Hand-over after the visit to the university robotics group

They want a small bipedal humanoid robot for teaching and for research into running and jumping. Their present machines are either too heavy for students to handle or too weak to leave the floor. Other laboratories would buy the same robot, so plan for 500 a year. It is a middle-priced product: good performance, but paid for from a teaching budget.

What they need:
- Child-sized: no taller than 1.35 m, about 30 kg, and able to walk through an 800 mm doorway with its arms at rest.
- Eighteen driven axes in all, to suit their control software.
- Running, jumping and deep squats on level floors. Their jump calculation asks for 123 N m at each knee, and a landing puts 1,000 N on one foot.
- 1 kg carried at the end of each arm. The hands needn't grasp, but they will hit the floor.
- It will fall. The body should take a 1,000 N blow on the head or a shoulder without bending.
- Two hours' running from a 48 V battery, changed without tools. No motor circuit may rise above 60 V.
- An emergency stop, reached from behind, that cuts every motor but leaves the computers logging.
- Somewhere for a helper's hand or a safety line to hold the whole robot.
- An ordinary RJ45 network cable must plug in from outside.
- Dry, dusty halls; no rain. Whatever wears on the floor must be replaceable from a local shop.
- Students must be able to change a worn joint drive with hand tools.

The maker is an ordinary robotics firm. It has sheet-metal work, printing, machining, welding and assembly in house, and the usual outside suppliers for castings, forgings, mouldings, rubber, electronics, gears, motors, bearings and surface treatment.

---

## What the legs must do

I size the legs for 35 kg, since a 30 kg target may slip: 35 × 9.81 = 343 N. With thigh and shin 204 and 272 mm long, a 98° squat puts the knee 174 mm from the line between hip and ankle. On two feet each knee then holds 172 N × 0.174 m = 30 N m, for as long as the squat lasts. The jump needs 123 N m for a moment.

The one-foot landing is harder. At 60° of knee bend the offset is 116 mm, so 1,000 N needs 116 N m. At 64° it needs all 123 N m.

## Where eighteen axes go

Six axes in each leg leave three for each arm. That gives the ankle a sideways axis, but puts another drive near the foot and takes the arm's twist away. I choose five and four: hip yaw, roll and pitch, knee and ankle; shoulder pitch and roll, arm yaw and elbow. The floors are level, so the hips can keep the feet flat. Neck and waist are fixed.

## Tilted hips share the sideways load

On one leg, the weight acts 95 mm inboard of the hip: 343 × 0.095 = 33 N m. A level roll axis would carry all of it, more than the 25 N m that the hip drive can hold. I tilt the pair instead. The yaw axis points back and 40° down, and the roll axis stands square to it. The yaw drive then carries 33 × cos 40° = 25 N m and the roll drive 33 × cos 50° = 21 N m. That is all the yaw drive can hold, so standing on one leg with loaded hands is only for a short time. The price is a tilted pelvis plate, which two gussets join to the level torso.

## Knee drive at the hip, ankle drive below the knee

A drive on the knee axis would be simplest. But its motor, gears and bearing weigh 1.4 kg, and at 204 mm from the hip they add 1.4 × 0.204² = 0.058 kg m² to every stride. I put the drive on the hip pitch axis and work the knee by a parallel rod on 31 mm cranks.

The rod pays for this near dead centre. With the leg straight the crank stands 26° off, so the force is 123 / (0.031 × sin 26°) = 9.1 kN. The 11 × 12 mm rod of 7075 sees 69 MPa in its shank and 82 MPa beside the eyes' bores, and buckles at about 22 kN over its 204 mm. The crank is 42CrMo4, in one with its pin. The knee turns in two spherical plain bearings.

The ankle drive sits 80 mm below the knee and uses 25 mm cranks. At 45° its rod carries 39 / (0.025 × cos 45°) = 2.2 kN.

Hip and knee drives side by side make the robot 428 mm wide at the hips, so the arms rest 14° out. The doorway allows that.

## Four drive sizes, one construction

A single planetary stage of 20:1 inside a 78 mm ring would need a sun of 78 / 19 = 4.1 mm, about six teeth. Two stages do it with suns of 26 and 19.5 mm. At 92 % efficiency the drives give:

- Hip pitch and knee: 6.7 × 20 × 0.92 = 123 N m peak, 44 rated.
- Hip yaw and roll: 71 peak, 25 rated.
- Ankle, at 36:1: 39 peak, 13 rated.
- Arm, at 36:1: 23 peak, 8 rated.

Each output runs in one crossed roller bearing, which takes tilt as well as thrust in 8 to 13 mm of length. The drive parts at a bulkhead: gears in front, bonded stator behind. Worn gears come out with the stator left in its case. One magnet gives the rotor's angle, and another, on a stem through the hollow suns, the joint's angle.

Motors, gears and bearings are bought. Cases are turned from 6061, flanges and rotor shafts from 7075. Die castings would still need every bearing seat and pilot machined, and the 9,000 drives a year are split over four sizes.

## Limbs that open

Thighs and shins are pairs of milled 7075 shells, screwed together from inboard. A tube would be simpler to make, but the cranks and rods must go in from the side. Hollows have corner radii for the cutter and stepped floors that follow the outer face. The leg hangs on a web 92 mm wide and 8.5 mm thick in the thigh's inner half. The hip roll's 71 N m bends it to 71,000 / (92 × 8.5² / 6) = 64 MPa.

Arm shells are milled 6061, and those of the upper arm clamp flats on turned links. Walking-stick ferrules on the forearms' 16 mm stems make the hands: they need no grip, and they take the floor. Rubber balls would be softer, but they are special mouldings and have to be bonded on. The feet wear a child's running shoe, 225 mm long, over a foam last. A special moulded sole would be lighter, but no local shop sells it.

## A frame inside the covers

A load-bearing plastic shell would join every seam to the fall load. I use milled 7075 plates for floor, sides and top, with a laser-cut cross on the front edges to keep the box square. The covers carry nothing heavier than buttons and a network socket. Apart from the PC visor, they are PC-ABS mouldings, 2.3 mm thick on the torso, with draft and screw bosses; 500 sets a year of large curved shapes suit moulds better than printing.

A 14 mm bar behind the shoulders takes a hand or line. Hanging at mid-span, the robot bends it to 343 × 192 / 4 / 269 = 61 MPa.

## Supply, stop and cables

At peak torque and full speed, four large drives and two ankles give 4 × 123 × 14.1 + 2 × 39 × 15.1 = 8.1 kW, or 170 A at 48 V before losses. The pack is rated for 220 A peaks. Thirteen cells reach 54.6 V when full, and above 57 V a chopper feeds returned energy to a resistor.

The stop button has two contacts: one drops the contactor, the other opens a solid-state switch. The computers' converter is fed from ahead of both.

Six harnesses run from drive to drive, held by clips, grommets or plugs on each link so that only the loops flex. At the arm yaw joint the cable winds like a clock spring.

## Building and servicing it

The drives are built first. Pelvis, yaw drives and gussets follow, then the torso frame with its electronics. Each hip is built outward as far as the thigh's inner half, and the outer half, with knee drive, shin and foot, goes on from the side. Arms, covers, head and pack come last. The pack slides out at the back after two thumb screws.

## Check against the brief

- Height: met, 56 + 272 + 204 + 659 = 1,191 mm of 1,350.
- Doorway: met, 598 mm of 800 over the hands at rest.
- Mass: missed. I estimate 34.8 kg; the thighs with their drives are the heaviest limbs. I know no cheap cure: would 35 kg do?
- Eighteen axes: met.
- Knee torque: missed narrowly. The drive gives 123 N m, but in a push-off the rod's two bushes take about 4.0 kN × 7.5 mm × 0.05 × 2 = 3 N m of it at mid stroke, the knee's own bearings at least 4.0 kN × 11 mm × 0.05 = 2 N m, and all of them more near the straight leg. The knee motors must peak higher, by what this friction is found to take; rods, output bearings and the driver boards' 40 A then need checking again.
- 1,000 N landing: missed in some postures. The knee holds it only to 64° of bend, and the ankle only with the force within 39 mm of its axis. Under the body's middle, the foot also asks 1,000 × 0.095 × cos 40° = 73 N m of the hip yaw drive. Can every jump land flat and further out, with a straighter knee? If not, knee, ankle and hip yaw drives must be stronger.
- Running and jumping: to be tested. I estimate that a take-off pulls the pack down by about 17 V, which costs the motors about a third of their speed just then; the jump has to be recalculated for that.
- Deep squats: met. At the knee's full 125° the ankle is at its 45° limit, with the knee 272 × sin 45° = 192 mm in front of it, so each knee holds 33 N m against 44 rated.
- 1 kg at each hand: to be tested. The ferrules have no fixing for a load, so a 6.6 mm cross hole in each forearm, 47 mm short of the tip, takes an M6 bolt for it. Even at ten times its weight the load presses on the hole's two walls with only 98 / (2 × 6 × 3.8) = 2 MPa. The torque is to be tested. At full reach it needs 1 × 9.81 × 0.412 = 4 N m, and the arm's own weight about as much again, which uses up the rated 8 N m; if the finished arm weighs more, its shoulder motors must grow.
- 1,000 N blow: to be tested. I estimate that the frame yields at 1.8 kN fore and aft on the head. Sideways blows, and the shoulders' brackets and output bearings, are not calculated yet.
- Two hours: to be tested. 48 V × 7 Ah / 2 h allows 168 W on average; the drives' mean power must be worked out, and the pack sized to it.
- Pack change without tools, stop, RJ45 socket: met, by two thumb screws, a button on the back that cuts all drives but no computer, and a socket in the back cover.
- Handhold: met for the hanging robot, at 61 MPa against 7075's yield of about 500; a fall into the safety line is to be tested.
- 60 V limit: chopper provided, but its 2.2 ohm resistor takes only 60² / 2.2 = 1.6 kW at the limit. What the drives return with the pack cut off has yet to be set against that, then tested.
- Dust: sealed output bearings and narrow gaps, but unsealed plain bearings at the knees and in the rods, and open vents that need a filter for the computer's fan; to be tested. Water would get in.
- Local wear parts: met. Local shops sell the shoes and the hands' ferrules, which push on without glue. Whether the ferrules stay on and spare the arm's gears in a fall is to be tested.
- Drives changed with hand tools: met, with screws, circlips, plugs and the shoulders' taped caps to undo, though the hip yaw drives come out only with the torso frame off.
- Cost: not costed; due before release.

Not accepted: there are no brakes, so the robot sinks when power goes, and could trap a hand. On stored charge, each leg drive's board then shorts its motor's windings through its own transistors; whether the robot sinks slowly enough, all the way down, is to be tested. Against toppling it needs the safety line.

Weak spots still open: the ankle can't quite hold the robot on the tip of one foot, and needs a stronger motor. Shoulder pitch and arm yaw have no hard stops, which must be added. The knee drive's output bearing has an estimated static safety of only 1.6 with the leg straight; its maker must say whether that will do for jumps, or a larger one go in.

To the buyer: the model that follows doesn't have the stronger knee and ankle motors or the missing hard stops yet. It can't be released without them, nor before the robot is found to sink slowly enough.

design.py (build123d, millimetres) builds the pieces and their assembly, and ends with product, the parts list, where each made piece names the folder of its shop programs. Its other words: bodies: what moves as one, the first standing still; joins: how the copies of a body hold; joints: a tree, each at 0 in the pose drawn; loops: pins that close a linkage; couples: gears, screws, belts and cables; cables: drawn only; order: each copy with the way it comes from, and how far; show: about six seconds of the product at work; yearly: how many are made in a year; spec: the ratings, loads, sizes and flows of such a product; drives: what moves each axis; tools: tool points with their payload; balances: it walks, flies, swims or balances. Part 1 of 5:

FILE: design.py
"""The robot faces -y, and its left side is +x. k is 1 for the left limb and -1 for the right."""
import math
from bisect import bisect
from collections import defaultdict
from functools import cache
from itertools import accumulate
from types import SimpleNamespace as Sizes

from build123d import *


# ================================================================ axes
HIP_X = 95  # hip yaw and roll axes, from the middle
HIP_TILT = 40  # the yaw axis points back and down by this
ROLL_TO_PITCH = 115  # along the roll axis, from the yaw axis to the pitch axis
GUARD_TO_ROLL = 137  # along the yaw axis, from the hip guard to the roll axis
THIGH, SHIN, ANKLE_HEIGHT = 204, 272, 56
THIGH_X, SHIN_X, FOOT_X = 112, 102, 117  # where the halves of thigh and shin meet; the foot's middle
SHOULDER_X, SHOULDER_Y, SHOULDER_Z = 180, -5, 396  # heights in the torso count from the hip pitch axis
UPPER_ARM, FOREARM = 198, 214
SIDES = {1: "left", -1: "right"}

HIP_BEND = 62
KNEE_BEND = 98
ANKLE_BEND = KNEE_BEND - HIP_BEND
ARM_POSE = {1: Sizes(pitch=101, roll=10, yaw=0, elbow=3), -1: Sizes(pitch=102, roll=14, yaw=0, elbow=4)}
# The controller ends each range, and keeps the legs from meeting
# The arms rest 14 degrees out, beside the knee drives. Where a straight arm swings past the hip, the controller keeps it 10 degrees out or more.
RANGES = {"hip yaw": (-40, 40), "hip roll": (-20, 45), "hip pitch": (-50, 110), "knee": (0, 125), "ankle": (-45, 45),
          "shoulder pitch": (-150, 150), "shoulder roll": (-10, 130), "arm yaw": (-90, 90), "elbow": (0, 130)}

# ================================================================ screws, fits and bearings
PITCH = {2: 0.4, 2.5: 0.45, 3: 0.5, 4: 0.7, 5: 0.8, 6: 1}
CLEAR = {2: 2.4, 2.5: 2.9, 3: 3.4, 4: 4.5, 5: 5.5, 6: 6.6}
CAP_HEAD = {2: 3.8, 2.5: 4.5, 3: 5.5, 4: 7, 5: 8.5, 6: 10}  # ISO 4762
BUTTON_HEAD = {3: (5.7, 1.65), 4: (7.6, 2.2), 6: (10.5, 3.3)}  # ISO 7380
SUNK_HEAD = 2.24  # ISO 10642, times the thread
KEY = {2: 1.5, 2.5: 2, 3: 2.5, 4: 3, 5: 4, 6: 5}
COUNTERBORE = {2.5: 5.2, 3: 6, 4: 8, 5: 9.2, 6: 11}
LEAD_IN = 0.5
SLIP, PRESS = 0.04, 0.02  # off or on the shaft's diameter
WIDE_SLIP = 0.1  # off the leg drive's pilot and flange, whose seats are too wide for a boring head
SEAT_PRESS = 0.01  # on a dowel, and between a bearing's ring and a turned or ground seat
SEAT_PLAY, PILOT_PLAY = 0.01, 0.02  # round an outer ring that slides; on the pilots that keep a drive's bearings in line
NIP, WARM_FIT = 0.15, 0.0005  # each ring of a crossed roller bearing stands proud of its seat, so that screws clamp it; the outer one is tight by this share of its diameter, which lasts to 40 K of warming
SLIDE, END_FLOAT = 0.02, 0.1  # the bearings at knee and ankle have one ring that slides, so that the leg opens by hand; behind those at the ankle
PIN_FIT, AXLE_PRESS = 0.03, 0.05  # a rod pin is free in its bush by the first; axles are tight in their levers by the second
BEARINGS = {"6700": (10, 15, 4), "6801": (12, 21, 5), "6802": (15, 24, 5), "6001": (12, 28, 8), "GE15C": (15, 26, 12)}
SPHERICAL = Sizes(number="GE15C", ball=22, sunk=1.5)  # ISO 12240-1; its outer ring stands back from both faces
KNURL = Sizes(teeth=18, over=0.09, under=0.2, step=0.5, past=1.5, length=6)  # on the end of a sun's shank, from the diameter of its bore, which steps down this far past the rotor's bearing

# ================================================================ drives
# A drive's z points out of its flange from the housing's mounting face; its socket looks along x.
# The housing holds the gears. The motor housing, with stator, rotor and board in it, comes off behind the bulkhead, which centres the two.
LIP, FLANGE, PILOT = 2, 5, 2  # housing's lip over the bearing; flange's thickness; how deep a link takes the flange
BULKHEAD, BEARING_LIP, END_PLATE, BOARD_LAND, CAP_SKIN = 3, 0.8, 2.5, 2, 1.5
MAGNET_H, MAGNET_SUNK, MAGNET_GAP = 1.5, 1.5, 0.4  # the encoder magnets begin this far behind the motor's room, and clear the end plate
CHIP_OFFSET = 0.5  # the rotor's chip lies this far outside its ring magnet, where the field turns evenly
WAVE = Sizes(fitted=0.9, free=1.6, waves=3, play=0.2, sizes={"6802": (19.5, 0.25), "6700": (12, 0.15)})  # the washer that preloads a rotor's bearings: bore, thickness
STEM_GRIP, STEM_PLAY, PUSH_HOLE = 4, 0.8, 1.2  # the output magnet's stem: in the output carrier; in the suns; the hole by which it is pushed out
DRIVE_PIN_H, DIAMOND_LAND = 3, 1 / 3  # the second of two drive pins, and each of three, is a diamond pin: it bears the torque on lands of this share of its diameter, and is free toward the axis
EFFICIENCY = 0.92
LEG_BOARD = Sizes(d=82, t=1.6, screw_r=38, room=5.4, socket=(16, 5), socket_l=9, mouth=40, plug_l=16, cable=5.5, pins=(31.6, 6.5), hole=2, lead=1.6, lead_r=36.5, lead_pitch=3.2, amps=40,
                  magnet_d=26, probe=(33, 140), kind="Leg")
ARM_BOARD = Sizes(d=45, t=1.2, screw_r=20, room=4.3, socket=(10, 4), socket_l=6, mouth=21.5, plug_l=15, cable=3.6, pins=(16.1, 3.9), hole=1.2, lead=0.8, lead_r=19.5, lead_pitch=2, amps=14,
                  magnet_d=22, probe=(19.5, 146), kind="Arm")
PROBE = Sizes(lead=0.5, hole=0.6, pitch=1.5, way=5.5)  # the two leads of the thermistor in a winding, their pads, and their hole in the end plate
BRIDGE_PAD = Sizes(r=(12, 17.5), end=-6, free=2.5, play=0.3)  # a soft thermal pad under the small board's bridge leads its heat into the end plate; end: along x
BOARD_SCREWS, PLUG_PLAY = (90, 270), 0.2
LIGHT = Sizes(r=28, angle=50, d=3, lead=0.2, length=5, head=(3.6, 0.6))  # the leg board's green light, and its pipe, pressed into a reamed hole in the cap


def drive_sizes(**given):
    """Adds the levels along the axis, from front to back. ring: pitch and outer diameter; suns: pitch diameter, width and planets of the output and the input stage."""
    s = Sizes(**given)
    s.ratio = round(math.prod(1 + s.ring[0] / sun for sun, width, planets in s.suns))
    s.face = s.nose_h + FLANGE - LIP - PILOT  # of the link on the flange
    s.lip = s.nose_h - LIP
    s.gear = s.lip - s.bearing[2]
    s.plate = s.gear - 2  # the output carrier's back
    s.thread = s.lip - s.plate - 0.5  # depth of the bolts' holes in it
    s.middle = s.plate - s.suns[0][1]  # the middle carrier's front
    s.planets = s.middle - 1  # the input stage's front
    s.wall = s.planets - s.suns[1][1] - 0.5
    s.split = s.wall - BULKHEAD / 2
    s.knurl = s.wall - BEARING_LIP - BEARINGS[s.rotor_bearing][2] - KNURL.past
    s.coil = s.wall - BULKHEAD - 1
    s.stack = s.coil - (s.motor.length - s.motor.stack) / 2
    s.end = s.coil - s.motor.length - 1
    s.mouth = s.end - 1
    s.cap_h = BOARD_LAND + s.board.t + s.board.room + CAP_SKIN
    s.back = s.end - END_PLATE - s.cap_h
    return s


LEG = drive_sizes(
    name="Leg", kind="Leg", d=125, waist=120, nose_d=102, nose_h=10, bearing=(60, 90, 13), flange_d=66, gear_d=104, ring=(78, 86), module=0.65, suns=((26, 6, 5), (19.5, 3.5, 3)), shank=10, stem=3,
    motor=Sizes(d=100, stack=15, length=27, gap_d=75, bore=62, rim=2.5, slots=24, poles=28, rated=2.4, peak=6.7, rpm=2700, grams=(505, 177)),
    rotor_bearing="6802", board=LEG_BOARD, throat=96, coil_r=41, lead_hole=12, dome=(76, 3.5), cap_bore=105, spokes=5, windows=(25.5, 18), hollow=36,
    mount=Sizes(m=5, r=56.5, angles=range(15, 360, 30), used=(45, 75, 135, 225, 285, 315), depth=9),
    bolts=Sizes(m=6, r=25, angles=range(30, 360, 60)), pins=Sizes(d=6, angles=(0, 180)), centre=(4, 10),
    gear_screws=Sizes(m=3, r=48, angles=range(30, 360, 60), length=25), cap_screws=Sizes(m=3, r=57, angles=range(15, 360, 30), length=45, sunk=3))
HIP = drive_sizes(
    name="Hip", kind="Hip", d=96, waist=96, nose_d=80, nose_h=8, bearing=(45, 70, 10), flange_d=52, gear_d=82, ring=(66, 72), module=0.55, suns=((22, 5.5, 5), (16.5, 3, 3)), shank=10, stem=3,
    motor=Sizes(d=85, stack=13, length=24, gap_d=63, bore=51, rim=2.2, slots=18, poles=20, rated=1.4, peak=3.9, rpm=2400, grams=(332, 120)),
    rotor_bearing="6802", board=LEG_BOARD, throat=82, coil_r=35, lead_hole=8.5, dome=None, cap_bore=83, spokes=5, windows=(25.5, 18), hollow=26,
    mount=Sizes(m=4, r=44.5, angles=range(0, 360, 45), used=(0, 45, 135, 180, 225, 315), depth=7.5),
    bolts=Sizes(m=6, r=18, angles=range(45, 360, 90)), pins=Sizes(d=5, angles=(0, 180)), centre=(4, 10),
    gear_screws=Sizes(m=2.5, r=37.5, angles=[22.5 + a for a in range(0, 360, 45)], length=20), cap_screws=Sizes(m=2.5, r=45.25, angles=range(30, 360, 60), length=40, sunk=5))
SMALL = dict(kind="Arm", d=60, waist=60, nose_h=4, shank=6, stem=2, rotor_bearing="6700", board=ARM_BOARD, throat=48.4, coil_r=19.5, lead_hole=8.5, dome=None, cap_bore=46, spokes=0, windows=None, hollow=0, centre=(3, 8))
SMALL_CAP_SCREWS = dict(m=2.5, r=27.5, angles=(30, 150, 210, 330), sunk=3)
ARM = drive_sizes(
    name="Arm", **SMALL, nose_d=40, bearing=(20, 36, 8), flange_d=26, gear_d=48.4, ring=(33, 37), module=0.55, suns=((6.6, 4.5, 3), (6.6, 3, 3)),
    motor=Sizes(d=50, stack=8, length=16, gap_d=35, bore=26, rim=1.6, slots=18, poles=20, rated=0.25, peak=0.7, rpm=5000, grams=(83, 33)),
    mount=Sizes(m=3, r=25.75, angles=range(45, 360, 90), used=range(45, 360, 90), depth=5), bolts=Sizes(m=4, r=6.75, angles=(60, 180, 300)), pins=Sizes(d=3, angles=(0, 120, 240)),
    gear_screws=Sizes(m=2, r=21.4, angles=range(0, 360, 90), length=18), cap_screws=Sizes(**SMALL_CAP_SCREWS, length=35))
# The ankle's bearing goes in from the front: its outer ring is the pilot, and the shin has the lip.
ANKLE = drive_sizes(
    name="Ankle", **SMALL, nose_d=55, bearing=(30, 55, 10), flange_d=36, gear_d=50, ring=(42, 46), module=0.5, suns=((12, 8, 4), (6, 4.5, 3)),
    motor=Sizes(d=50, stack=14, length=22, gap_d=35, bore=26, rim=1.6, slots=18, poles=20, rated=0.42, peak=1.2, rpm=5200, grams=(112, 49)),
    mount=Sizes(m=3, r=30.5, angles=range(30, 360, 60), used=range(30, 360, 60), depth=5), bolts=Sizes(m=5, r=11, angles=range(45, 360, 90)), pins=Sizes(d=4, angles=(0, 180)),
    gear_screws=None, cap_screws=Sizes(**SMALL_CAP_SCREWS, length=40))
ANKLE_HEAD = Sizes(d=67, length=10, lip_d=46, keys=(0, 120, 240), key=5)  # round the bearing; the ring gear's keys
REAR_MOUNT = Sizes(m=3, r=26.25, angles=(60, 120, 240, 300), depth=6)  # in the arm drive's flat cap
IDLER = Sizes(bearing="6801", shoulder_d=14.5, shoulder_h=4, play=0.03, way=22)  # stub on the idler cap; the outer ring floats in its cheek; way: the hole by which the elbow's cover passes the bearing
DRUM_POCKETS = Sizes(wall=1.8, floor=2, bosses=(9, 7), tool=3.05)  # they lighten the leg drive's walls, between the screws
HIP_POCKETS = Sizes(wall=1.3, floor=10.5, bosses=(7,), tool=2.05)  # and these the hip drive's
DRILLED_WALLS = {"Hip": range(0, 360, 10), "Arm": range(0, 360, 15)}  # these motor housings are drilled all round
FLANGE_POCKET = Sizes(r=(6.5, 19.5), depth=3)  # in the leg drive's flange
SPOKES = Sizes(hub=10, rim=1.8, w=2.2, tool=3.2)  # of the large rotor shafts

# ================================================================ hips
PELVIS_PLATE = Sizes(top=-40, seat=-61, lobe_r=57.5, front=-30, blend=40, step=3, window=(62, 74), corner=((44.5, 54.5), (44.5, 21), (59, 39), (73, 48), (73, 54.5)), rim=2.5, thin_from=-20)  # the rim is thin on the outer side
GUARD = Sizes(top=2, plate=4, inner_r=48.5, span=(-81, 48), edge_x=20, hole_r=52.5, holes=(22.5, -22.5, -67.5), sunk=23, boss_r=4.6, nose_hole=Sizes(d=4.5, depth=8, at=(53, -76)))
GUSSET = Sizes(x=38, t=8, foot=(-18, 54), foot_screws=(-10, 18, 46), top=(-45, 34), top_screws=(-38, -8, 26), nose=4,
               window=((-11, -24, 5.5), (34, -24, 5.5), (12, 12, 5.5), (-11, 3, 5.5)))  # the yaw drive's plug looks through the window
YAW_LINK = Sizes(disc_r=52, disc_t=9, seat_y=-12, top_y=-5, ring_r=56, neck=39, window=49, access=6.6, blend=5.2)
ROLL_LINK = Sizes(disc_r=48, disc_t=9, t=15, ring_r=63, neck=28, blend=8.5, sunk=8, rim_holes=Sizes(d=4.5, depth=5, angles=(-45, 0, 45, 135, 180, 225)), hollow=(2.5, 10))
DISC_POCKET = Sizes(hub_r=29, rim=3, rib=4, depth=6, tool=3.2)
CLIP = Sizes(t=1.2, w=8, reach=8, thread=5, yaw=(44, 60), roll=(40, 30), shoulder=26.5, floor=54)  # nylon P-clips hold the cables on each link: from the screw to the cable's middle, and where they sit

PITCH_CLOCK = 150  # the pitch drive's socket looks down, by this from the roll axis: near the middle of the thigh's swing

# ================================================================ legs; below the thigh's top
HUB_R, KNEE_R, LEDGE = 68, 24, 0.4
THIGH_FRONT, THIGH_HOLLOW = (THIGH + 8, -36, 12), (92, 27, 70)  # corners of the side outline, with their radii
THIGH_FACE = [(-80, 60), (52, 60, 90), (104, 41, 130), (240, 35)]  # height of the outer face along the thigh
THIGH_INNER_FACE = [(-80, -42), (75, -42, 200), (240, -30)]
THIGH_SHELL = Sizes(wall=2.2, edge=4, inner_edge=8, plate=4, step_x=44, drum_gap=2, seat=35, seat_t=5, spigot=2.5, hub_hole=34, tool=5.2,
                    floors=((183, 35), (146, 37), (114, 39.5), (96, 42)), inner_floors=((184, -30.5), (148, -33.5), (112, -36.5)),
                    web=Sizes(r=56, t=8.5, half=46), boss_r=48, push_hole=4.5,  # the leg hangs on web and boss; through the holes at the knee a drift reaches the pin and the axle's web
                    hub_pocket=Sizes(inner_r=34, steps=((53, 5), (45.5, 9.5))),  # in the half of the hub that the leg doesn't hang on
                    wedge=Sizes(end=78, floor=48.3))  # a pocket in the outer half, beside the knee drive
THIGH_SCREWS = [(62, -53.5), (122, -44.5), (80, 28), (134, 20.5), (161, 0)]
KNEE_STOP = Sizes(r=5.5, rib=3)  # the inner half's last screw post stops the shin's lever just past the straight leg; a rib props it on the boss before it
THIGH_DOWELS = Sizes(d=4, length=12, at=[(92, -49), (119, 21.5)])  # they carry the shear between the halves
THIGH_CABLE_HOLES = Sizes(knee=(80, 0, 20), ankle=(158, 13, 13), hip=(96, 4, 20))  # x, y, diameter; the harness's end plugs pass them, and the grommets go in from outside
GROMMET = Sizes(lip=1, panel=3, barb=0.4, nose=1.5, slit=0.6, spot=2, twin=3.35)  # it grips its cable, and snaps into a wall that is spot-faced to its thickness
KNEE = Sizes(crank=31, start=26, bearing=SPHERICAL.number, seats=(-18, 22), slot=(-18, 17.5), slot_from=30, boss_r=20, tongue_r=17, tongue=(-7, 12), pin_boss=14.5, axle=(20, 18, 16.5), axle_bore=10, axle_web=3)
# The rods' bushes are ISO 3547 flanged ones, their circlips and grooves DIN 471.
KNEE_ROD = Sizes(t=11, w=12, eye_r=13.5, bush=(15, 17, 23), pin_l=KNEE.tongue[1] - KNEE.tongue[0], press=AXLE_PRESS, groove=(14.3, 1.1, 1.2), clip=Sizes(t=1, lug=3.6, back=2.2, hole=1.7, wide=3.4, gap=3.3))
ANKLE_ROD = Sizes(t=6.5, w=9, eye_r=7.5, bush=(8, 10, 15), pin_l=9, press=0.03, groove=(7.6, 0.9, 1.2), clip=Sizes(t=0.8, lug=3.2, back=1.5, hole=1.2, wide=2.4, gap=1.8))
BUSH_FLANGE, ROD_PLAY = 1, 0.2
KNEE_CRANK = Sizes(t=9, rim=2, lobe_r=12, hole=34, grip=3.5, thin_to=-6, root=0.5, clock=90, bolts=(30, 90, 150, 210, 330))  # steel, in one with its pin, which stands over the sixth bolt's hole
ANKLE_CRANK_T, ANKLE_CRANK_GRIP = ANKLE_ROD.pin_l, 2.5
ANKLE_JOINT = Sizes(drive_at=80, seat=24.5, crank=25, bearing="6001", seats=(0, 20.5), end_r=18, open_at=36, slot_at=140, slot_h=11, axle=(17, 15), axle_bore=6)
SHIN_SHELL = Sizes(top=28, front=-39, boss_r=37, faces={1: (38, 31), -1: (18, 11)}, taper=(120, 215), edge=4, wall=2.2, tool=5.5, room_at=34, collar=(35.8, 43),
                   floors=((242, 28.7), (180, 31.2), (150, 33.4)), cover_floors=((246, -8.8), (175, -11.7), (140, -14.2), (110, -15.8)))
SHIN_SCREWS = [(35, -32.5), (121, 23), (172, 18), (224, 15.5)]
SHIN_DOWELS = Sizes(d=3, length=10, at=[(39, 1), (198, 17)])  # the cover comes off with the leg in place
FOOT = Sizes(heel=-55, toe=125, w=60, under=35, plate=4, rib=ANKLE_ROD.pin_l, crown=14, hub=Sizes(d=24, length=18), sole=3, corner=25,
             holes=(16, 17, range(-32, 110, 20)))  # the hub reaches inboard, and its fit stays shut to 55 N m of roll; holes: diameter, y, x
SHOE_ROWS = [(-70, -38, 38, 16, 74, (5, 5), 20), (-40, -41, 41, 16, 74, (7, 5), 20), (0, -41, 41, 16, 68, (7, 5), 20), (40, -42, 42, 16, 72, (4, 5), 20),
             (80, -44, 44, 16, 54, (2.6, 5), 20), (115, -42, 42, 16, 43, (2.6, 5), 20), (150, -36, 36, 16, 36, (2.6, 5), 20)]  # above the floor
SHOE_ENDS = dict(start=(28, "z"), end=(33, "z"), draft=4)
SHOE = Sizes(heel=-72, toe=153, w=90, midsole=18, cloth=2, opening=(-52, 56, 29, 15), strap=(64, 84), tongue=(24, 12), tab=(14, 84))
LAST = Sizes(base=20, floor=37, top=52, toe=142, play=0.1, well=(15, 24))  # foam that fills the shoe round the foot plate; its well passes the ankle's bearings

# ================================================================ arms
# Rows of a loft: along; across, from and to; high, from and to; fullness; height of the widest line
SHOULDER_ROWS = [(-29, -29, 37, -45, 45, 4.5, 0), (3, -29, 38, -45, 45, 4.5, 0), (21, -30, 38, -44, 44, 4, 0), (40, -30, 35, -37, 37, 2.7, 0), (56, -30, 30, -30, 30, 2, 0)]
SHOULDER_ENDS = dict(start=(28, "z"))
ELBOW_ROWS = [(-66, -29, 29, -29, 29, 2, 0), (-52, -28, 28, -29, 29, 2.5, 0), (-38, -27, 27, -30, 30, 3.6, 0), (-19, -31, 31, -31, 31, 5.5, 0),
              (-2, -34.5, 34.5, -31, 31, 6, 0), (34.5, -34.5, 34.5, -31, 31, 6, 0)]
ELBOW_ENDS = dict(end=(34.5, "z"))
FORK_ROWS = [(-27, -27, 27, -45, 45, 4.5, 0), (3, -27, 27, -45, 45, 4.5, 0), (22, -27, 27, -44, 44, 4, 0), (44, -25, 25, -38, 38, 3, 0), (58, -23, 23, -28, 28, 2.4, 0), (68, -21, 21, -21, 21, 2, 0)]
FORK_ENDS = dict(start=(27, "z"))
CHEEK_IN, CHEEK_OUT, CHEEK_CAP, CAP_SUNK = 29, 40, 1.2, 0.6  # the forks at shoulder and elbow, and their caps
CHEEK_POCKET = Sizes(hubs={1: 15.5, -1: 13.5}, r=23.5, floor=36.5, tool=3.2, shoulder=(6, 6, 23.5), forearm=(21, 0, 16))
ARM_SEAT, SEAT_T = CHEEK_IN - ARM.face, 3  # mounting face of the roll and elbow drives; metal under a flange screw
SHOULDER_CAP = Sizes(at=(0, 4), size=(40, 44), r=15)
ELBOW_CAP_D = 40
BRACKET = Sizes(pad=-38, half=22, back=-16, ring_r=31.5, clock=225)
ROLL_STOP = Sizes(angle=131.5, reach=36, z=(6, 22), blend=8.2)  # a horn on either side of the bracket's saddle: the fork's lip meets it before the drive's plug
SHOULDER_FORK = Sizes(room_r=33, lip_x=4, throat_x=30, pocket=(-22, 28.5, 23), groove=(53, 7.5, 27))  # pocket: its sides and depth; groove, between the screws: its end, half width and depth
TANG = Sizes(d=40, flats=12, length=16, screw_y=13, sunk=16, gap=0.3, play=0.02)  # the halves of a link stay this gap apart, so that their screws squeeze the flats
ROOT_T, SLEEVE_GAP = 5, 1
ROOT_HOLLOW = Sizes(bore=18, d=36, depth=2.5)
SLEEVE_HOLLOW, NECK_WAIST = Sizes(d=55, floor=9), 29
COIL = Sizes(r=21, levels=(12.5, 18), window=(20, 5), clip=30, inner_clip=(-54, 3.5), dive=16)  # between the two the cable to the elbow lies like a clock spring; it comes in by a window, and has a clip at either end
ELBOW_ROOM = Sizes(top=-49.5, steps=((12, 25), (18.5, 21.5), (23, 14)), groove=(8, 23))  # the groove between the screws, by half width and depth, takes the cable and its clip
CROTCH = Sizes(offset=30.5, angle=50, blunt=41)
WRIST = Sizes(spigot=30, spigot_l=14, land=12, top_d=42, end_d=23, end=181, stem=16, stem_l=33, screw_x=75, cross=(58, 9), screw_angles=(45, 135, 225, 315), hollow=(48, 68, 4.5, 17),  # in the fork: from, to, half width, depth
              bores=((30, 120), (26, 143), (22, 160), (18, 175)), load_x=167)  # load_x: a cross hole for the M6 bolt that holds a load
FERRULE = Sizes(d=36, neck=24, floor=8, flare=8, depth=30, groove=(11, 13, 1.5))  # a walking stick's; groove: its radii and depth, in the tread

# ================================================================ torso
SEAM = -SHOULDER_Y
TORSO_ROWS = [(z, -w, w, -back, front, n, SEAM) for z, w, back, front, n in (
    (112, 98, 60, 46, 3.6), (150, 113, 68, 62, 4.2), (200, 121, 75, 68, 5), (260, 125, 79, 73, 5), (320, 127, 81, 76, 5), (350, 131, 81, 77, 4.4),
    (375, 140, 79, 76, 3.4), (398, 145, 75, 73, 3), (418, 141, 69, 66, 2.7), (435, 123, 61, 57, 2.4), (449, 90, 53, 49, 2.2), (461, 59, 47, 42, 2),
    (476, 42, 44, 36, 2), (496, 36.5, 42, 32, 2), (524, 35, 40.5, 30.5, 2))]
DRAFT, SHUT_OFF = (math.tan(math.radians(a)) for a in (1, 4))  # on a moulding's faces; on rims where the mould's steel shuts on steel
COVER = Sizes(wall=2.3, gap=0.3, apron=114, hem=186, shoulder_r=34.5, neck=450, neckline=((46, 408), (56, 428), (84, 450)), pad_w=12)
COVER_SCREWS = Sizes(y=30, grip=3, at=((240, 119), (315, 122)))  # to each side of the seam; height and the pad's x
POD = Sizes(half=45, front=-73, low=408, parting=407, high=447, window=(76, 15), window_z=423, glass=1.5, pane=(434, 445), sunk=0.6)  # a sunk pane lies over the window
COLLAR = Sizes(top=512, bosses=((50, 12), (-50, 12)), boss_d=10, root=1.2, land=0.9)  # root: the radius of its inside corners; land: the height of its rim on the back cover
HEAD_SEAM = 20
HEAD_ROWS = [(z, -w, w, -back, front, 2.3, HEAD_SEAM) for z, w, back, front in ((474, 37, -10, 72), (503, 51, 10, 83), (528, 62, 42, 89), (556, 69, 61, 92), (586, 71, 65, 91), (659, 69, 63, 87))]
HEAD_ENDS = dict(start=(14, "dome"), end=(64, "dome"))
HEAD = Sizes(wall=2.6, screws=(560, 590), boss_d=12, root=1.3, neck=(43, 33.5), nape=38.5)
EAR = Sizes(z=566, d=50, x=(61, 74), edge=2.5, wall=2)
VISOR = Sizes(corners=((24, 494, 16), (56, 560, 90), (55, 636, 36)), t=1.3, back=45)
GATE_RELIEF = Sizes(w=13, deep=0.8)  # in the face, over the visor's brow: room for what is left of its gate

# The frame and what it carries
FLOOR = Sizes(z=215, t=6, half=105, front=-60, back=66, wing=45, notch=(31, 62, -53))
RIBS = Sizes(t=5, floor=18, play=0.2, top=9, top_ys=(-30, 15), top_half=85)  # two run under the floor, before and behind the gussets, from side plate to side plate; two under the top plate
SIDE = Sizes(x=96, t=8, half=45, neck=25, top=34, boss_r=32.5, foot_screws=(-32, 32), top_screws=(-19, 19), pad_d=11, windows=((38, 73, 34), (89, 147, 35), (120, 166, 22)), bar_screws=(81, 25))
BRACE = Sizes(t=2, w=13, ends=(236, 372), pitch=12, lug=(14, 24), blend=6, thread=7)  # a cross of sheet on the side plates' front edges: it keeps the frame square in a fall
HANDLE = Sizes(y=105, z=420, d=14, thread=10, ear_r=10, slot=(48, 88, 9))  # a bar between the side plates' ears, behind the shoulders; it takes a hand or a tether
CONTACTOR = Sizes(size=(44, 40, 20), ear=4.5, t=3.5, studs=10, stud=(5, 6))  # on the right side plate
LOGIC_FUSE = Sizes(at=(12, -39.5), size=(22, 11, 18), leads=9)  # before the contactor, next to the stud that feeds it
RESISTOR = Sizes(size=(16, 40, 8), ear=4.5, t=3.5)  # on the left one, which cools it
TOP = Sizes(t=5, front=-58, back=36, half=46)
POST = Sizes(y=2, flange_d=56, flange_t=5, d=30, bores=((26, 544), (22, 596)), top=602, flats=13, flat_from=548, screw_r=22, angles=range(0, 360, 90), pilot=2)
PACK = Sizes(w=138, h=76, front=-46, back=80, lip=4, screws=(-50, 50), grip=(70, 18, 14), blades=32, terminals=8)
BAY = Sizes(t=2, r=2, play=0.5, foot=15, y=(-40, 58), screws=(-34, 44))
CLINCH_HOLE = 4.2
STACK = Sizes(y=4, board=(100, 76), power=(136, 92), holes=(90, 66), first=8, steps=(30, 20), t=1.6)  # the power board's upright plugs stand on its wings, clear of the boards above
SWITCH_PAD = Sizes(x=(-47, 3), y=(-8, 27), free=7)  # a soft thermal pad under the power board's switch and converter leads their heat into the pack bay
WING = 59
PORTS = {"left hip": (WING, -36), "right hip": (-WING, -36), "left knee": (WING, -17), "right knee": (-WING, -17), "brake": (WING, 10), "pack": (-WING, 10), "left arm": (WING, 36), "right arm": (-WING, 36),
         "logic": (-26, -39.5), "bus": (10, -41), "coil": (-32, 41), "power": (-18, 41), "stop": (0, 41), "controller": (18, 41), "computer": (30, 41),
         **{f"{side} {joint} CAN": (k * x, -42) for k, side in SIDES.items() for joint, x in (("hip", 48), ("knee", 39))}}  # sockets on the power board
XT = {"QS8": Sizes(size=(14, 30), socket=16, plug=14, pitch=15, hole=6.5, amps=(110, 300), grams=14), "XT60": Sizes(size=(8.2, 15.8), socket=16, plug=12, pitch=7.2, hole=4.5, amps=(60, 100), grams=3),
      "XT30": Sizes(size=(5.2, 10.2), socket=9, plug=9, pitch=5, hole=1.8, amps=(30, 40), grams=1.5)}  # power connectors; amps: for minutes, and for a second
XT_PORTS = {"QS8": ("pack",), "XT60": ("left hip", "right hip", "left knee", "right knee"), "XT30": ("left arm", "right arm", "brake")}
LEG_FUSES = Sizes(x=43, ys=(-24.5, -13), peg=2.4)  # blade fuse holders on the power board, for the hip's and the knee's harness
RJ45 = Sizes(size=(11.7, 8), inside=12, out=20, z=8, xs=(9, 27))  # IEC 60603-7, with its boot; the sockets of controller and computer look forward, away from the buttons
IMU = Sizes(size=(36, 30, 12), y=0, screw_x=13.5)
CAMERA = Sizes(size=(84, 25, 22), y=-50, screw_x=22.5)
SPEAKER = Sizes(d=36, h=5.5, at=(62, -5))
BUTTONS = [Sizes(name="Stop", x=0, z=368, d=16, hole=16.5, seat_d=28), Sizes(name="Power", x=-36, z=368, d=12, hole=12.2, seat_d=22)]
BUTTON_SEAT = (75.5, 78.5)  # inner and outer face, in y
VENTS = Sizes(xs=(-60, -48, -36, -24, 24, 36, 48, 60), z=332, size=(4, 36))
ARM_CABLE_HOLE = Sizes(x=84, z=396, d=11, seat=63, seat_d=19, slot=4)  # the finished harness is laid in by a slot from the shoulder's opening; seat: its inner face, in y
SERVICE_PORT = Sizes(y=31, z=219, size=(15, 16), seat=(117.5, 120), rim=1, depth=12)  # a network socket in the back cover's left side; seat: inner and outer face, in x
CHEST_PANEL = Sizes(corners=((68, 120), (104, 170, 90), (114, 385)), w=1.2, deep=0.5)  # the crease at either side of the chest's flat front


def section(x, y0, y1, z0, z1, n, mid, slope, side):
    """The outline across X at x: y0 to y1 wide at height mid, z0 to z1 high. n: 2 an ellipse, 3 full, 6 nearly square; (above, below) if they differ. Both halves lean in from mid by slope, the draft."""
    y, half, edges = (y0 + y1) / 2, (y1 - y0) / 2, []
    for high, power in zip((z1 - mid, z0 - mid), n if isinstance(n, tuple) else (n, n)):
        if abs(high) < 1e-6:
            edges.append(Edge.make_line((x, y1, mid), (x, y0, mid)))
            continue
        lean = min(slope * abs(high), 0.6 * half)
        turns = [k * math.pi / 400 for k in range(401)]
        rise = [abs(math.sin(t)) ** (2 / power) if 0 < k < 400 else 0 for k, t in enumerate(turns)]
        fine = [Vector(x, y + (half - lean * r) * math.copysign(abs(math.cos(t)) ** (2 / power), math.cos(t)), mid + high * r) for t, r in zip(turns, rise)]
        run = [0, *accumulate((b - a).length for a, b in zip(fine, fine[1:]))]
        spots = [(bisect(run, s := run[-1] * k / 12) - 1, s) for k in range(1, 12)]
        points = [fine[0], *(fine[i] + (fine[i + 1] - fine[i]) * ((s - run[i]) / (run[i + 1] - run[i])) for i, s in spots), fine[-1]]
        ways = [Vector(0, -lean, way * high).normalized() * (run[-1] / 12) for way in (1, -1)]
        edges.append(Edge.make_spline(points, ways, parameters=list(range(13)), scale=False))
    return Wire([edges[side < 0], Edge.make_line((x, y0, mid), (x, y1, mid))] if side else edges)


def rounded(s, depth, how):
    """Rows that close the end s over depth: a "dome", a barrel about "y" or "z" (which narrows at its tip, for draft), or "flat" with an edge of that radius."""
    x, y0, y1, z0, z1, n, mid = s
    y, out = (y0 + y1) / 2, []
    for f in (0.12, 0.2, 0.3, 0.4, 0.5, 0.6, 0.7, 0.8, 0.87, 0.93, 0.97, 0.99, 1):
        fy, fz = {"dome": (f, f), "y": (1, f), "z": (f, 1 - (1 - f) ** 4 * 1.3), "flat": (1, 1)}[how]
        edge = abs(depth) * (1 - f) * (how == "flat")
        out.append((x + depth * (1 - math.sqrt(1 - f * f)), y + (y0 - y) * fy + edge, y + (y1 - y) * fy - edge, mid + (z0 - mid) * fz + edge, mid + (z1 - mid) * fz - edge, n, mid))
    return out


def even(rows):
    """Rows at even steps, on curves that pass through the given ones and never overshoot them: a loft through uneven sections bulges."""
    flat = [(*r[:5], *(r[5] if isinstance(r[5], tuple) else (r[5], r[5])), r[6]) for r in rows]
    steps = [math.hypot(b[0] - a[0], max(abs(v - u) for u, v in zip(a[1:5], b[1:5]))) for a, b in zip(flat, flat[1:])]
    rates = [[(v - u) / h for u, v in zip(a, b)] for a, b, h in zip(flat, flat[1:], steps)]
    slopes = [rates[0], *([2 * p * q / (p + q) if p * q > 0 else 0 for p, q in zip(a, b)] for a, b in zip(rates, rates[1:])), rates[-1]]
    out, count = [], min(max(round(sum(steps) / 15), 20), 40)
    for i in range(count):
        s, k = i * sum(steps) / (count - 1), 0
        while k < len(steps) - 1 and s > steps[k]:
            s, k = s - steps[k], k + 1
        t, h = s / steps[k], steps[k]
        r = [(1 + 2 * t) * (1 - t) ** 2 * a + t * (1 - t) ** 2 * h * p + t * t * (3 - 2 * t) * b + t * t * (t - 1) * h * q for a, b, p, q in zip(flat[k], flat[k + 1], slopes[k], slopes[k + 1])]
        out.append((*r[:5], (r[5], r[6]), r[7]))
    return out


def laid(rows, wall, start, end, past):
    rows = [(*r[:5], r[5] if len(r) > 5 else 2.5, r[6] if len(r) > 6 else (r[3] + r[4]) / 2) for r in rows]
    if wall:
        slope = lambda k, i: (rows[min(k + 1, len(rows) - 1)][i] - rows[max(k - 1, 0)][i]) / (rows[min(k + 1, len(rows) - 1)][0] - rows[max(k - 1, 0)][0])
        rows = [(r[0], *(r[i] + wall * math.hypot(1, slope(k, i)) * (1 if i % 2 else -1) for i in range(1, 5)), *r[5:]) for k, r in enumerate(rows)]
    for way, how in ((1, start), (-1, end)):
        first, rest = (rows[0], rows[1:]) if way > 0 else (rows[-1], rows[-2::-1])
        first = (first[0] + way * (wall if how else -past * bool(wall)), *first[1:])
        rows = ((rounded(first, way * max(how[0] - wall, 1), how[1]) if how else [first]) + rest)[::way]
    return even(rows)


def body(rows, wall=0.0, start=None, end=None, side=0, past=1.0, draft=1.5, at=Plane.XY):
    """A smooth solid along X through rows (x, y0, y1, z0, z1, n, mid); n and mid may be left off; mid = z0 (a flat bottom) is for solid bodies with square or dome ends only.
    start, end: (depth, "dome", "y", "z" or "flat") closes that end inside the first or last x, round or with an edge radius, and the next row lies further in than depth; None cuts it square and leaves it open.
    With wall: the room inside, which runs past an open end. side: 1 or -1 gives only what lies above or below mid; a room then reaches 1 past it, so that a half shell is the one less the other. at: where X, Y and Z lie."""
    rows = [(*r[:6], r[6] - side * bool(wall)) for r in laid(rows, wall, start, end, past)]
    near = [(rows[max(k - 1, 0)], rows[min(k + 1, len(rows) - 1)]) for k in range(len(rows))]
    steep = [min(math.hypot(1, max(abs(b[1] - a[1]), abs(b[2] - a[2])) / (b[0] - a[0])), 4) for a, b in near]
    return Solid.make_loft([at * section(*r, math.tan(math.radians(draft)) * s, side) for r, s in zip(rows, steep)])


# ================================================================ frames
def cos(a):
    return math.cos(math.radians(a))


def sin(a):
    return math.sin(math.radians(a))


def polar(r, a):
    return r * cos(a), r * sin(a)


def ring(r, angles):
    return [polar(r, a) for a in angles]


def frame(origin, x, z):
    return Location(Plane(origin, x_dir=x, z_dir=z))


X, Y, Z = Vector(1, 0, 0), Vector(0, 1, 0), Vector(0, 0, 1)
FLIP = Rot(X=180)
HIP_Z = ANKLE_HEIGHT + THIGH * cos(HIP_BEND) + SHIN * cos(ANKLE_BEND)
TORSO = Pos(0, 0, HIP_Z)
UPRIGHT = Plane((0, 0, 0), x_dir=(0, 0, 1), z_dir=(0, -1, 0))  # the lofts of torso and head rise along its x
YAW_WAY, ROLL_WAY = Vector(0, cos(HIP_TILT), -sin(HIP_TILT)), Vector(0, sin(HIP_TILT), cos(HIP_TILT))
PELVIS = frame(ROLL_WAY * ROLL_TO_PITCH - YAW_WAY * GUARD_TO_ROLL, (1, 0, 0), -YAW_WAY)  # in the torso; z up the yaw axes, y up the roll axes
DECK = FLOOR.z + FLOOR.t
TOP_Z = SHOULDER_Z + SIDE.top

# A seat is where a link holds a drive's housing, a pad where it bears on a flange; z points from the drive into the link.
YAW_PAD = Pos(0, 0, GUARD_TO_ROLL + PELVIS_PLATE.seat - HIP.face) * FLIP
ROLL_SEAT = frame((0, YAW_LINK.seat_y, 0), (1, 0, 0), (0, -1, 0))
ROLL_PAD = frame((ROLL_TO_PITCH + YAW_LINK.seat_y - HIP.face, 0, 0), (0, 1, 0), (-1, 0, 0))
PITCH_SEAT = Pos(0, 0, -ROLL_LINK.t / 2)
PITCH_PAD = Pos(0, 0, HIP_X - ROLL_LINK.t / 2 + LEG.face - THIGH_X)
KNEE_SEAT = Pos(0, 0, THIGH_SHELL.seat) * FLIP
ANKLE_SEAT = Pos(ANKLE_JOINT.drive_at, 0, ANKLE_JOINT.seat) * FLIP * Rot(Z=180)
SHOULDER_SEAT = Pos(0, 0, SHOULDER_X + BRACKET.pad - ARM.face - SIDE.x)
BRACKET_PAD = frame((0, BRACKET.pad, 0), (1, 0, 0), (0, 1, 0))
CHEEK_PAD = Pos(0, 0, CHEEK_IN)
ELBOW_SEAT = Pos(0, 0, ARM_SEAT) * Rot(Z=180)
ROOT_X, ELBOW_TOP = SHOULDER_ROWS[-1][0], ELBOW_ROWS[0][0]
ARM_YAW_X = ROOT_X + ROOT_T - ARM.back
ARM_YAW_SEAT = frame((ARM_YAW_X, 0, 0), (0, 0, -1), (1, 0, 0))
NECK_PAD = frame((ARM_YAW_X + ARM.face - UPPER_ARM, 0, 0), (0, 0, -1), (1, 0, 0))


def yaw_seat(k):
    return Pos(k * HIP_X, 0, PELVIS_PLATE.seat) * FLIP


def yaw_frame(k):
    return TORSO * PELVIS * Pos(k * HIP_X, 0, -GUARD_TO_ROLL)


def roll_frame(k):
    """At the hip's middle: x up the roll axis, z outward."""
    return TORSO * frame((k * HIP_X, 0, 0), ROLL_WAY, (k, 0, 0))


def thigh_frame(k):
    """Thigh and shin: x along the link, z outward, y backward on the left and forward on the right."""
    return TORSO * frame((k * THIGH_X, 0, 0), (0, 0, -1), (k, 0, 0)) * Rot(Z=-k * HIP_BEND)


def shin_frame(k):
    return thigh_frame(k) * Pos(THIGH, 0, SHIN_X - THIGH_X) * Rot(Z=k * KNEE_BEND)


def foot_frame(k):
    """At the ankle: x forward, y down."""
    return frame((shin_frame(k) * Pos(SHIN, 0, FOOT_X - SHIN_X)).position, (0, -1, 0), (1, 0, 0))


def side_frame(k):
    """A side plate's inner face, on the shoulder's axis: x down, z outward."""
    return TORSO * frame((k * SIDE.x, SHOULDER_Y, SHOULDER_Z), (0, 0, -1), (k, 0, 0))


def shoulder_frame(k):
    """Shoulder and upper arm: x along the arm, z forward along the roll axis, y to the robot's left."""
    return TORSO * Pos(k * SHOULDER_X, SHOULDER_Y, SHOULDER_Z) * Rot(X=-ARM_POSE[k].pitch) * frame((0, 0, 0), (0, 0, -1), (0, -1, 0))


def arm_frame(k):
    return shoulder_frame(k) * Rot(Z=k * ARM_POSE[k].roll)


def elbow_frame(k):
    """Elbow and forearm: x along the link, z inward along the elbow's axis."""
    return arm_frame(k) * Pos(UPPER_ARM, 0, 0) * Rot(X=k * (90 + ARM_POSE[k].yaw))


def forearm_frame(k):
    return elbow_frame(k) * Rot(Z=k * ARM_POSE[k].elbow)


# ================================================================ features
def outline(corners):
    """A face through corners (x, y), or (x, y, radius) where one is rounded."""
    points = [Vector(c[0], c[1]) for c in corners]
    ends, edges = [], []
    for before, at, after, corner in zip(points[-1:] + points[:-1], points, points[1:] + points[:1], corners):
        if len(corner) < 3:
            ends.append((at, at))
            continue
        a, b = (before - at).normalized(), (after - at).normalized()
        half = math.acos(a.dot(b)) / 2
        reach, middle = corner[2] / math.tan(half), (a + b).normalized() * (corner[2] / math.sin(half) - corner[2])
        ends.append((at + a * reach, at + b * reach))
        edges.append(Edge.make_three_point_arc(ends[-1][0], at + middle, ends[-1][1]))
    edges += [Edge.make_line(p[1], q[0]) for p, q in zip(ends, ends[1:] + ends[:1]) if (p[1] - q[0]).length > 1e-6]
    face = Face(Wire.combine(edges)[0])
    return face if face.normal_at().Z > 0 else -face


def disc(r, at=(0, 0)):
    return Pos(*at) * Face(Wire.make_circle(r))


def oblong(x0, x1, y0, y1, r=0):
    return outline([(x, y, r) if r else (x, y) for x, y in ((x0, y0), (x1, y0), (x1, y1), (x0, y1))])


def tangent(centre, r, point, way):
    """Where a line from point touches a circle; way, 1 or -1, picks the side."""
    dx, dy = point[0] - centre[0], point[1] - centre[1]
    x, y = polar(r, math.degrees(math.atan2(dy, dx) + way * math.acos(r / math.hypot(dx, dy))))
    return centre[0] + x, centre[1] + y


def lever(r0, r1, length, angle=0):
    """Two circles and the tangents between them."""
    a = math.degrees(math.acos((r0 - r1) / length))
    p, q = polar(r0, a), (length + r1 * cos(a), r1 * sin(a))
    edges = [Edge.make_line(p, q), Edge.make_three_point_arc(q, (length + r1, 0), (q[0], -q[1])), Edge.make_line((q[0], -q[1]), (p[0], -p[1])), Edge.make_three_point_arc((p[0], -p[1]), (-r0, 0), p)]
    return Rot(Z=angle) * -Face(Wire(edges))


def inset(shape, by):
    return Face(shape.faces()[0].outer_wire().offset_2d(-by))


def milled(shape, r):
    """A pocket's outline with its corners rounded for a cutter of radius r."""
    return inset(inset(shape, r), -r)


def slab(shape, z0, z1, at=Location()):
    """A sketch, extruded from one height to another."""
    return [at * Solid.extrude(Pos(0, 0, z0) * face, (0, 0, z1 - z0)) for face in shape.faces()]


def pad(shape, z0, z1, at=Location()):
    add(slab(shape, z0, z1, at))


def pocket(shape, z0, z1, at=Location()):
    add(slab(shape, z0, z1, at), mode=Mode.SUBTRACT)


def keep(shape, z0, z1, at=Location()):
    add(slab(shape, z0, z1, at), mode=Mode.INTERSECT)


ACROSS = Location(Plane.XZ)  # sketches in x and z, extruded along -y
SIDEWAYS = Location(Plane.YZ)  # sketches in y and z, extruded along x
EVERYWHERE = oblong(-700, 700, -700, 700)


def chamfered(profile):
    """A turned profile of corners (r, z), or (r, z, chamfer), as plain points."""
    points = []
    for before, at, after in zip(profile[-1:] + profile[:-1], profile, profile[1:] + profile[:1]):
        for other in (before, after) if len(at) > 2 else ():
            share = at[2] / math.dist(at[:2], other[:2])
            points.append((at[0] + (other[0] - at[0]) * share, at[1] + (other[1] - at[1]) * share))
        if len(at) == 2:
            points.append(at)
    return points


def turned(profile):
    return Solid.revolve(Plane.XZ * outline(chamfered(profile)), 360, Axis.Z)


def tube(bore, d, z0, z1, chamfer=0):
    ends = [(d / 2, z, chamfer) if chamfer else (d / 2, z) for z in (z0, z1)]
    return turned([(bore / 2, z0), *ends, (bore / 2, z1)])


# Holes, as solids that enter at z = 0 and point down
def plain(d, depth):
    return tube(0, d, -depth, 0)


def seat(d, depth, relief=None, lead=LEAD_IN):
    """A bore with a lead-in; relief (diameter, depth) clears a bearing's inner ring."""
    floor = [(relief[0] / 2, -depth), (relief[0] / 2, -depth - relief[1]), (0, -depth - relief[1])] if relief else [(0, -depth)]
    return turned([(0, 0), (d / 2 + lead, 0), (d / 2, -lead), (d / 2, -depth), *floor])


def tapped(m, depth):
    """A blind thread, drilled three pitches deeper."""
    core, end = (m - PITCH[m]) / 2, -depth - 3 * PITCH[m]
    return turned([(0, 0), (m / 2, 0), (m / 2, -depth), (core, -depth), (core, end), (0, end)])


def counterbored(m, grip, above):
    """The head bears at z = 0."""
    return turned([(0, above), (COUNTERBORE[m] / 2, above), (COUNTERBORE[m] / 2, 0), (CLEAR[m] / 2, 0), (CLEAR[m] / 2, -grip), (0, -grip)])


def countersunk(m, grip, above=0):
    r = SUNK_HEAD * m / 2
    return turned([(0, above), (r + above, above), (CLEAR[m] / 2, CLEAR[m] / 2 - r), (CLEAR[m] / 2, -grip), (0, -grip)])


def spots(points, z, way=1, at=Location()):
    """Places for holes and screws that enter at height z, from above (1) or from below (-1)."""
    return [at * Pos(x, y, z) * (Location() if way > 0 else FLIP) for x, y in points]


def cut(hole, places):
    add([place * hole for place in places], mode=Mode.SUBTRACT)


def flange_screws(s, at, grip, angles=None):
    return spots(ring(s.bolts.r, angles or s.bolts.angles), PILOT + grip, at=at)


def mount_screws(s, at, grip):
    return spots(ring(s.mount.r, s.mount.used), grip, at=at)


def flange_holes(s, at, grip, above=0, angles=None):
    """A link's pilot, drive pin holes and screw holes for a drive's flange."""
    cut(seat(s.flange_d, PILOT), [at * FLIP])
    cut(seat(s.pins.d + 0.02, DRIVE_PIN_H + 1, lead=0.3), spots(ring(s.bolts.r, s.pins.angles), PILOT, -1, at))
    cut(counterbored(s.bolts.m, grip, above) if above else plain(CLEAR[s.bolts.m], grip), flange_screws(s, at, grip, angles))


def mount_holes(s, at, hole, grip, through):
    """A link's pilot bore and screw holes for a drive's housing."""
    cut(seat(s.nose_d, through), [at * FLIP])
    cut(hole, mount_screws(s, at, grip))


def notches(r, angles, width):
    """Counterbores that run out through a rim."""
    return Compound([Rot(Z=a) * lever(width / 2, width / 2, 10).moved(Pos(r, 0)) for a in angles])

# ================================================================ drives
def housing_profile(s):
    """It is warmed to take the bearing. The ring gear clamps the outer ring against the lip; at the ankle, the shin's lip clamps it against the shoulder."""
    grip, bore = round(s.bearing[1] * (1 - WARM_FIT), 2) / 2, s.gear_d / 2
    rear = [(s.d / 2, s.split, 0.3), (bore, s.split, 0.3)]
    if s is ANKLE:
        h, ring_r = ANKLE_HEAD, s.ring[1] / 2
        return [(grip, -NIP, LEAD_IN), (h.d / 2, -NIP, LEAD_IN), (h.d / 2, -h.length, 1), (s.d / 2, -h.length), *rear, (bore, s.wall), (ring_r, s.wall, 0.3), (ring_r, s.gear), (grip, s.gear)]
    clear, nose, lip = (s.bearing[0] + s.bearing[1]) / 4 + 1.5, (s.nose_d - (WIDE_SLIP if s is LEG else SLIP)) / 2, s.flange_d / 2 + 0.5
    return [(lip, s.nose_h), (nose, s.nose_h, LEAD_IN), (nose, 0), (s.d / 2, 0, LEAD_IN), *rear, (bore, s.gear + NIP), (grip, s.gear + NIP, LEAD_IN), (grip, s.lip), (clear, s.lip), (clear, s.lip + 0.5), (lip, s.lip + 0.5)]


def wall_pockets(s, p, bore, d, boss):
    """Between a drive's long screws."""
    step = 360 / len(s.cap_screws.angles)
    between = (disc(d / 2 - p.wall) - disc(bore / 2 + p.wall)) & oblong(0, d, -d, d)
    for k in SIDES:
        between -= Rot(Z=k * step / 2) * oblong(0, 2 * d, -k * boss / 2, k * 2 * d)
    return Compound([Rot(Z=a + step / 2) * milled(between, p.tool) for a in s.cap_screws.angles])


def ring_keys(play=0):
    r = ANKLE_HEAD.key / 2
    return Compound([lever(r - play, r - play, ANKLE.gear_d / 2 - r - 0.2, a) for a in ANKLE_HEAD.keys])


def housing(s):
    screws = s.cap_screws
    with BuildPart() as part:
        add(turned(housing_profile(s)))
        cut(tapped(s.mount.m, s.mount.depth), spots(ring(s.mount.r, s.mount.angles), 0))
        cut(tapped(screws.m, s.back + screws.sunk + screws.length - s.split + 1), spots(ring(screws.r, screws.angles), s.split, -1))
        if s.gear_screws:
            cut(plain(s.gear_screws.m, s.nose_h - s.gear), spots(ring(s.gear_screws.r, s.gear_screws.angles), s.nose_h))
        else:
            pocket(ring_keys(), s.split, s.gear)
        if s.board is LEG_BOARD:
            p = DRUM_POCKETS if s is LEG else HIP_POCKETS
            pocket(wall_pockets(s, p, s.gear_d, s.d, p.bosses[0]), s.split, -p.floor)
    return part.part


def motor_housing_profile(s):
    bore, back = s.motor.d / 2 + PILOT_PLAY / 2, s.wall - BULKHEAD
    pilot = [(s.throat / 2, back), (s.gear_d / 2, back)] if s.gear_d > s.throat else []
    return [(s.gear_d / 2, s.split, 0.3), (s.waist / 2, s.split, 0.3), (s.waist / 2, s.mouth, 0.3), (bore, s.mouth, 0.3), (bore, s.stack), (s.throat / 2, s.stack, 0.3), *pilot]


def long_screw_holes(s):
    return spots(ring(s.cap_screws.r, DRILLED_WALLS.get(s.name, s.cap_screws.angles)), s.split)


def motor_housing(s):
    with BuildPart() as part:
        add(turned(motor_housing_profile(s)))
        cut(plain(CLEAR[s.cap_screws.m], s.split - s.mouth), long_screw_holes(s))
        if s is LEG:
            pocket(wall_pockets(s, DRUM_POCKETS, s.motor.d, s.waist, DRUM_POCKETS.bosses[1]), s.mouth, s.wall - BULKHEAD - 1)
    return part.part


def flange_profile(s):
    r = (s.flange_d - (WIDE_SLIP if s is LEG else SLIP)) / 2
    return [(0, s.lip), (r, s.lip, 0.3), (r, s.lip + FLANGE, 0.3), (0, s.lip + FLANGE)]


def flange(s):
    top, pins = s.lip + FLANGE, ring(s.bolts.r, s.pins.angles)
    with BuildPart() as part:
        add(turned(flange_profile(s)))
        cut(plain(CLEAR[s.bolts.m], FLANGE), spots(ring(s.bolts.r, s.bolts.angles), top))
        cut(plain(s.pins.d + 0.02, FLANGE), spots(pins, top))
        cut(countersunk(s.centre[0], FLANGE), spots([(0, 0)], top))
        if s is LEG:
            pocket(disc(FLANGE_POCKET.r[1]) - disc(FLANGE_POCKET.r[0]), top - FLANGE_POCKET.depth, top)
    return part.part


def bulkhead_profile(s):
    d, outer, width = BEARINGS[s.rotor_bearing]
    r, back, boss, bore = (s.gear_d - PILOT_PLAY) / 2, s.wall - BULKHEAD, s.wall - BEARING_LIP - width, (outer + SEAT_PLAY) / 2
    return [(outer / 2 - 1, s.wall), (r, s.wall, 0.3), (r, back, 0.3), (outer / 2 + 2, back), (outer / 2 + 2, boss), (bore, boss, 0.3), (bore, s.wall - BEARING_LIP), (outer / 2 - 1, s.wall - BEARING_LIP)]


def gear_screws(s):
    return spots(ring(s.gear_screws.r, s.gear_screws.angles), s.wall - BULKHEAD, -1)


def bulkhead(s):
    with BuildPart() as part:
        add(turned(bulkhead_profile(s)))
        if s.gear_screws:
            cut(countersunk(s.gear_screws.m, BULKHEAD), gear_screws(s))
        if s.spokes:
            pocket(disc(s.gear_screws.r - 1.4 * s.gear_screws.m) - disc(BEARINGS[s.rotor_bearing][1] / 2 + 2.5), s.wall - BULKHEAD, s.wall - BULKHEAD / 2)
    return part.part


# End plate, board and cap have z = 0 at the back of the motor's room.
WASHER_SEAT = -MAGNET_SUNK + MAGNET_GAP + BEARING_LIP
REAR_BEARING = WASHER_SEAT + WAVE.fitted


def shaft_profile(s):
    d, outer, width = BEARINGS[s.rotor_bearing]
    front, back, tip, magnets = s.wall - BEARING_LIP, s.end + REAR_BEARING, s.end - MAGNET_SUNK, s.stack + 2
    journal, stub, hub, bore = (d + SEAT_PRESS) / 2, (d - 2 - SLIP) / 2, (s.motor.bore - 0.03) / 2, s.stem / 2 + 1.5
    grip, floor, step = (s.shank - KNURL.step) / 2, s.knurl - KNURL.length - 1, s.knurl + KNURL.step
    return [(s.shank / 2, front, 0.3), (journal, front, 0.3), (journal, front - width), (d / 2 + 0.8, front - width), (d / 2 + 0.8, front - width - 0.4), (hub + 1.5, front - width - 0.4),
            (hub + 1.5, magnets), (hub, magnets), (hub, back + width + 0.4, LEAD_IN), (d / 2 + 0.8, back + width + 0.4), (d / 2 + 0.8, back + width), (journal, back + width),
            (journal, tip, 0.3), (stub, tip), (stub, tip - MAGNET_H, 0.3), (bore, tip - MAGNET_H), (bore, floor), (grip, floor), (grip, step), (s.shank / 2, step + KNURL.step)]


def rotor_shaft(s):
    p, d = SPOKES, s.motor.bore
    with BuildPart() as part:
        add(turned(shaft_profile(s)))
        if s.spokes:
            window = (disc(d / 2 - p.rim) - disc(p.hub)) & oblong(0, d, -d, d)
            for k in SIDES:
                window -= Rot(Z=k * 180 / s.spokes) * oblong(-d, d, -k * p.w / 2, k * d)
            pocket(Compound([Rot(Z=360 * i / s.spokes) * milled(window, p.tool) for i in range(s.spokes)]), s.end, s.wall)
    return part.part


def end_plate_profile(s):
    d, outer, width = BEARINGS[s.rotor_bearing]
    land, boss, top, rim = (s.board.d + 1 - PILOT_PLAY) / 2, REAR_BEARING + width, -END_PLATE - BOARD_LAND, s.mouth - s.end
    pilot, spigot, bore, recess = (s.cap_bore - PILOT_PLAY) / 2, s.motor.d / 2, (outer + SEAT_PLAY) / 2, s.board.magnet_d / 2 + 0.5
    step = [(pilot, -END_PLATE), (pilot, -END_PLATE - 1, 0.3), (land, -END_PLATE - 1)] if s.dome else [(land, -END_PLATE)]
    floor, lip = WASHER_SEAT - BEARING_LIP, WAVE.sizes[s.rotor_bearing][0] / 2
    return [(bore, boss, 0.3), (outer / 2 + 2, boss), (outer / 2 + 2, 0), (spigot, 0, 0.3), (spigot, rim), (s.d / 2, rim), (s.d / 2, -END_PLATE), *step, (land, top, 0.3),
            (s.board.screw_r - 2, top), (s.board.screw_r - 2, -END_PLATE), (recess, -END_PLATE), (recess, floor), (lip, floor), (lip, WASHER_SEAT), (bore, WASHER_SEAT)]


def end_plate(s):
    with BuildPart() as part:
        add(turned(end_plate_profile(s)))
        cut(plain(CLEAR[s.cap_screws.m], END_PLATE), spots(ring(s.cap_screws.r, s.cap_screws.angles), 0))
        cut(plain(2, END_PLATE + BOARD_LAND), spots(ring(s.board.screw_r, BOARD_SCREWS), 0))
        cut(plain(s.lead_hole, END_PLATE + BOARD_LAND), spots([(-s.board.lead_r, 0)], 0))
        cut(plain(PROBE.way, END_PLATE + BOARD_LAND), spots([polar(*s.board.probe)], 0))
        if s is HIP:  # the land keeps clear of the motor leads' pads
            cut(plain(LEG.lead_hole, BOARD_LAND - 0.5), spots([(-s.board.lead_r, 0)], -END_PLATE - BOARD_LAND, -1))
        if s.windows:
            cut(plain(s.windows[1], END_PLATE), spots(ring(s.windows[0], range(-135, 91, 45)), 0))
    return part.part


def cap_profile(s, idler=False):
    rim, back = s.cap_bore / 2, -END_PLATE - s.cap_h
    mouth = [(rim, back + CAP_SKIN), (rim, -END_PLATE, 0.3), (s.d / 2, -END_PLATE, 0.3), (s.d / 2, back, 1)]
    if s.dome:
        r, h = s.dome[0] / 2, s.dome[1]
        return [(0, back + CAP_SKIN - h), (r - 2, back + CAP_SKIN - h), (r - 2, back + CAP_SKIN), *mouth, (r, back), (r, back - h, 1), (0, back - h)]
    if idler:
        d, outer, width = BEARINGS[IDLER.bearing]
        r, z, stub = IDLER.shoulder_d / 2, back - IDLER.shoulder_h, (d + SEAT_PRESS) / 2
        return [(0, back + CAP_SKIN), *mouth, (r, back), (r, z), (stub, z), (stub, z - width, LEAD_IN), (0, z - width)]
    return [(0, back + CAP_SKIN), *mouth, (0, back)]


def light_place(s):
    return spots([polar(LIGHT.r, -LIGHT.angle)], -END_PLATE - s.cap_h - (s.dome[1] if s.dome else 0), -1)[0]


def cap(s, idler=False):
    back, screws, half = -END_PLATE - s.cap_h, s.cap_screws, s.board.socket[0] / 2 + PLUG_PLAY
    with BuildPart() as part:
        add(turned(cap_profile(s, idler)))
        cut(plain(CLEAR[screws.m], s.cap_h), spots(ring(screws.r, screws.angles), -END_PLATE))
        pocket(notches(screws.r, screws.angles, COUNTERBORE[screws.m] + bool(s.dome)), back, back + screws.sunk)
        if s.dome:  # it is open over the plug
            pocket(oblong(s.dome[0] / 2 + 4, s.d, -half, half, 3.5), back, back + CAP_SKIN + 1)
        if s.board is LEG_BOARD:  # it is hollow between the screws
            boss = COUNTERBORE[screws.m] / 2 + 1.7
            bosses = [Rot(Z=a) * oblong(0, s.d, -boss, boss) & disc(s.d) - disc(s.cap_bore / 2 - 1) for a in screws.angles]
            pocket(milled(disc(s.d / 2 - DRUM_POCKETS.wall) - bosses, 3.2), back + CAP_SKIN, -END_PLATE)
        pocket(oblong(0, s.d, -half, half), back + CAP_SKIN, -END_PLATE)  # way out for the plug, whose body it guides
        if s.board is LEG_BOARD:
            cut(seat(LIGHT.d, CAP_SKIN, lead=LIGHT.lead), [light_place(s)])
        if s.kind == "Arm" and not idler:
            cut(plain(REAR_MOUNT.m, s.cap_h), spots(ring(REAR_MOUNT.r, REAR_MOUNT.angles), -END_PLATE))
    return part.part


def probe_pads(board):
    """On the board, which lies face down."""
    r, angle = board.probe
    return [tuple((Rot(Z=-angle) * Pos(r, k * PROBE.pitch / 2)).position)[:2] for k in SIDES]
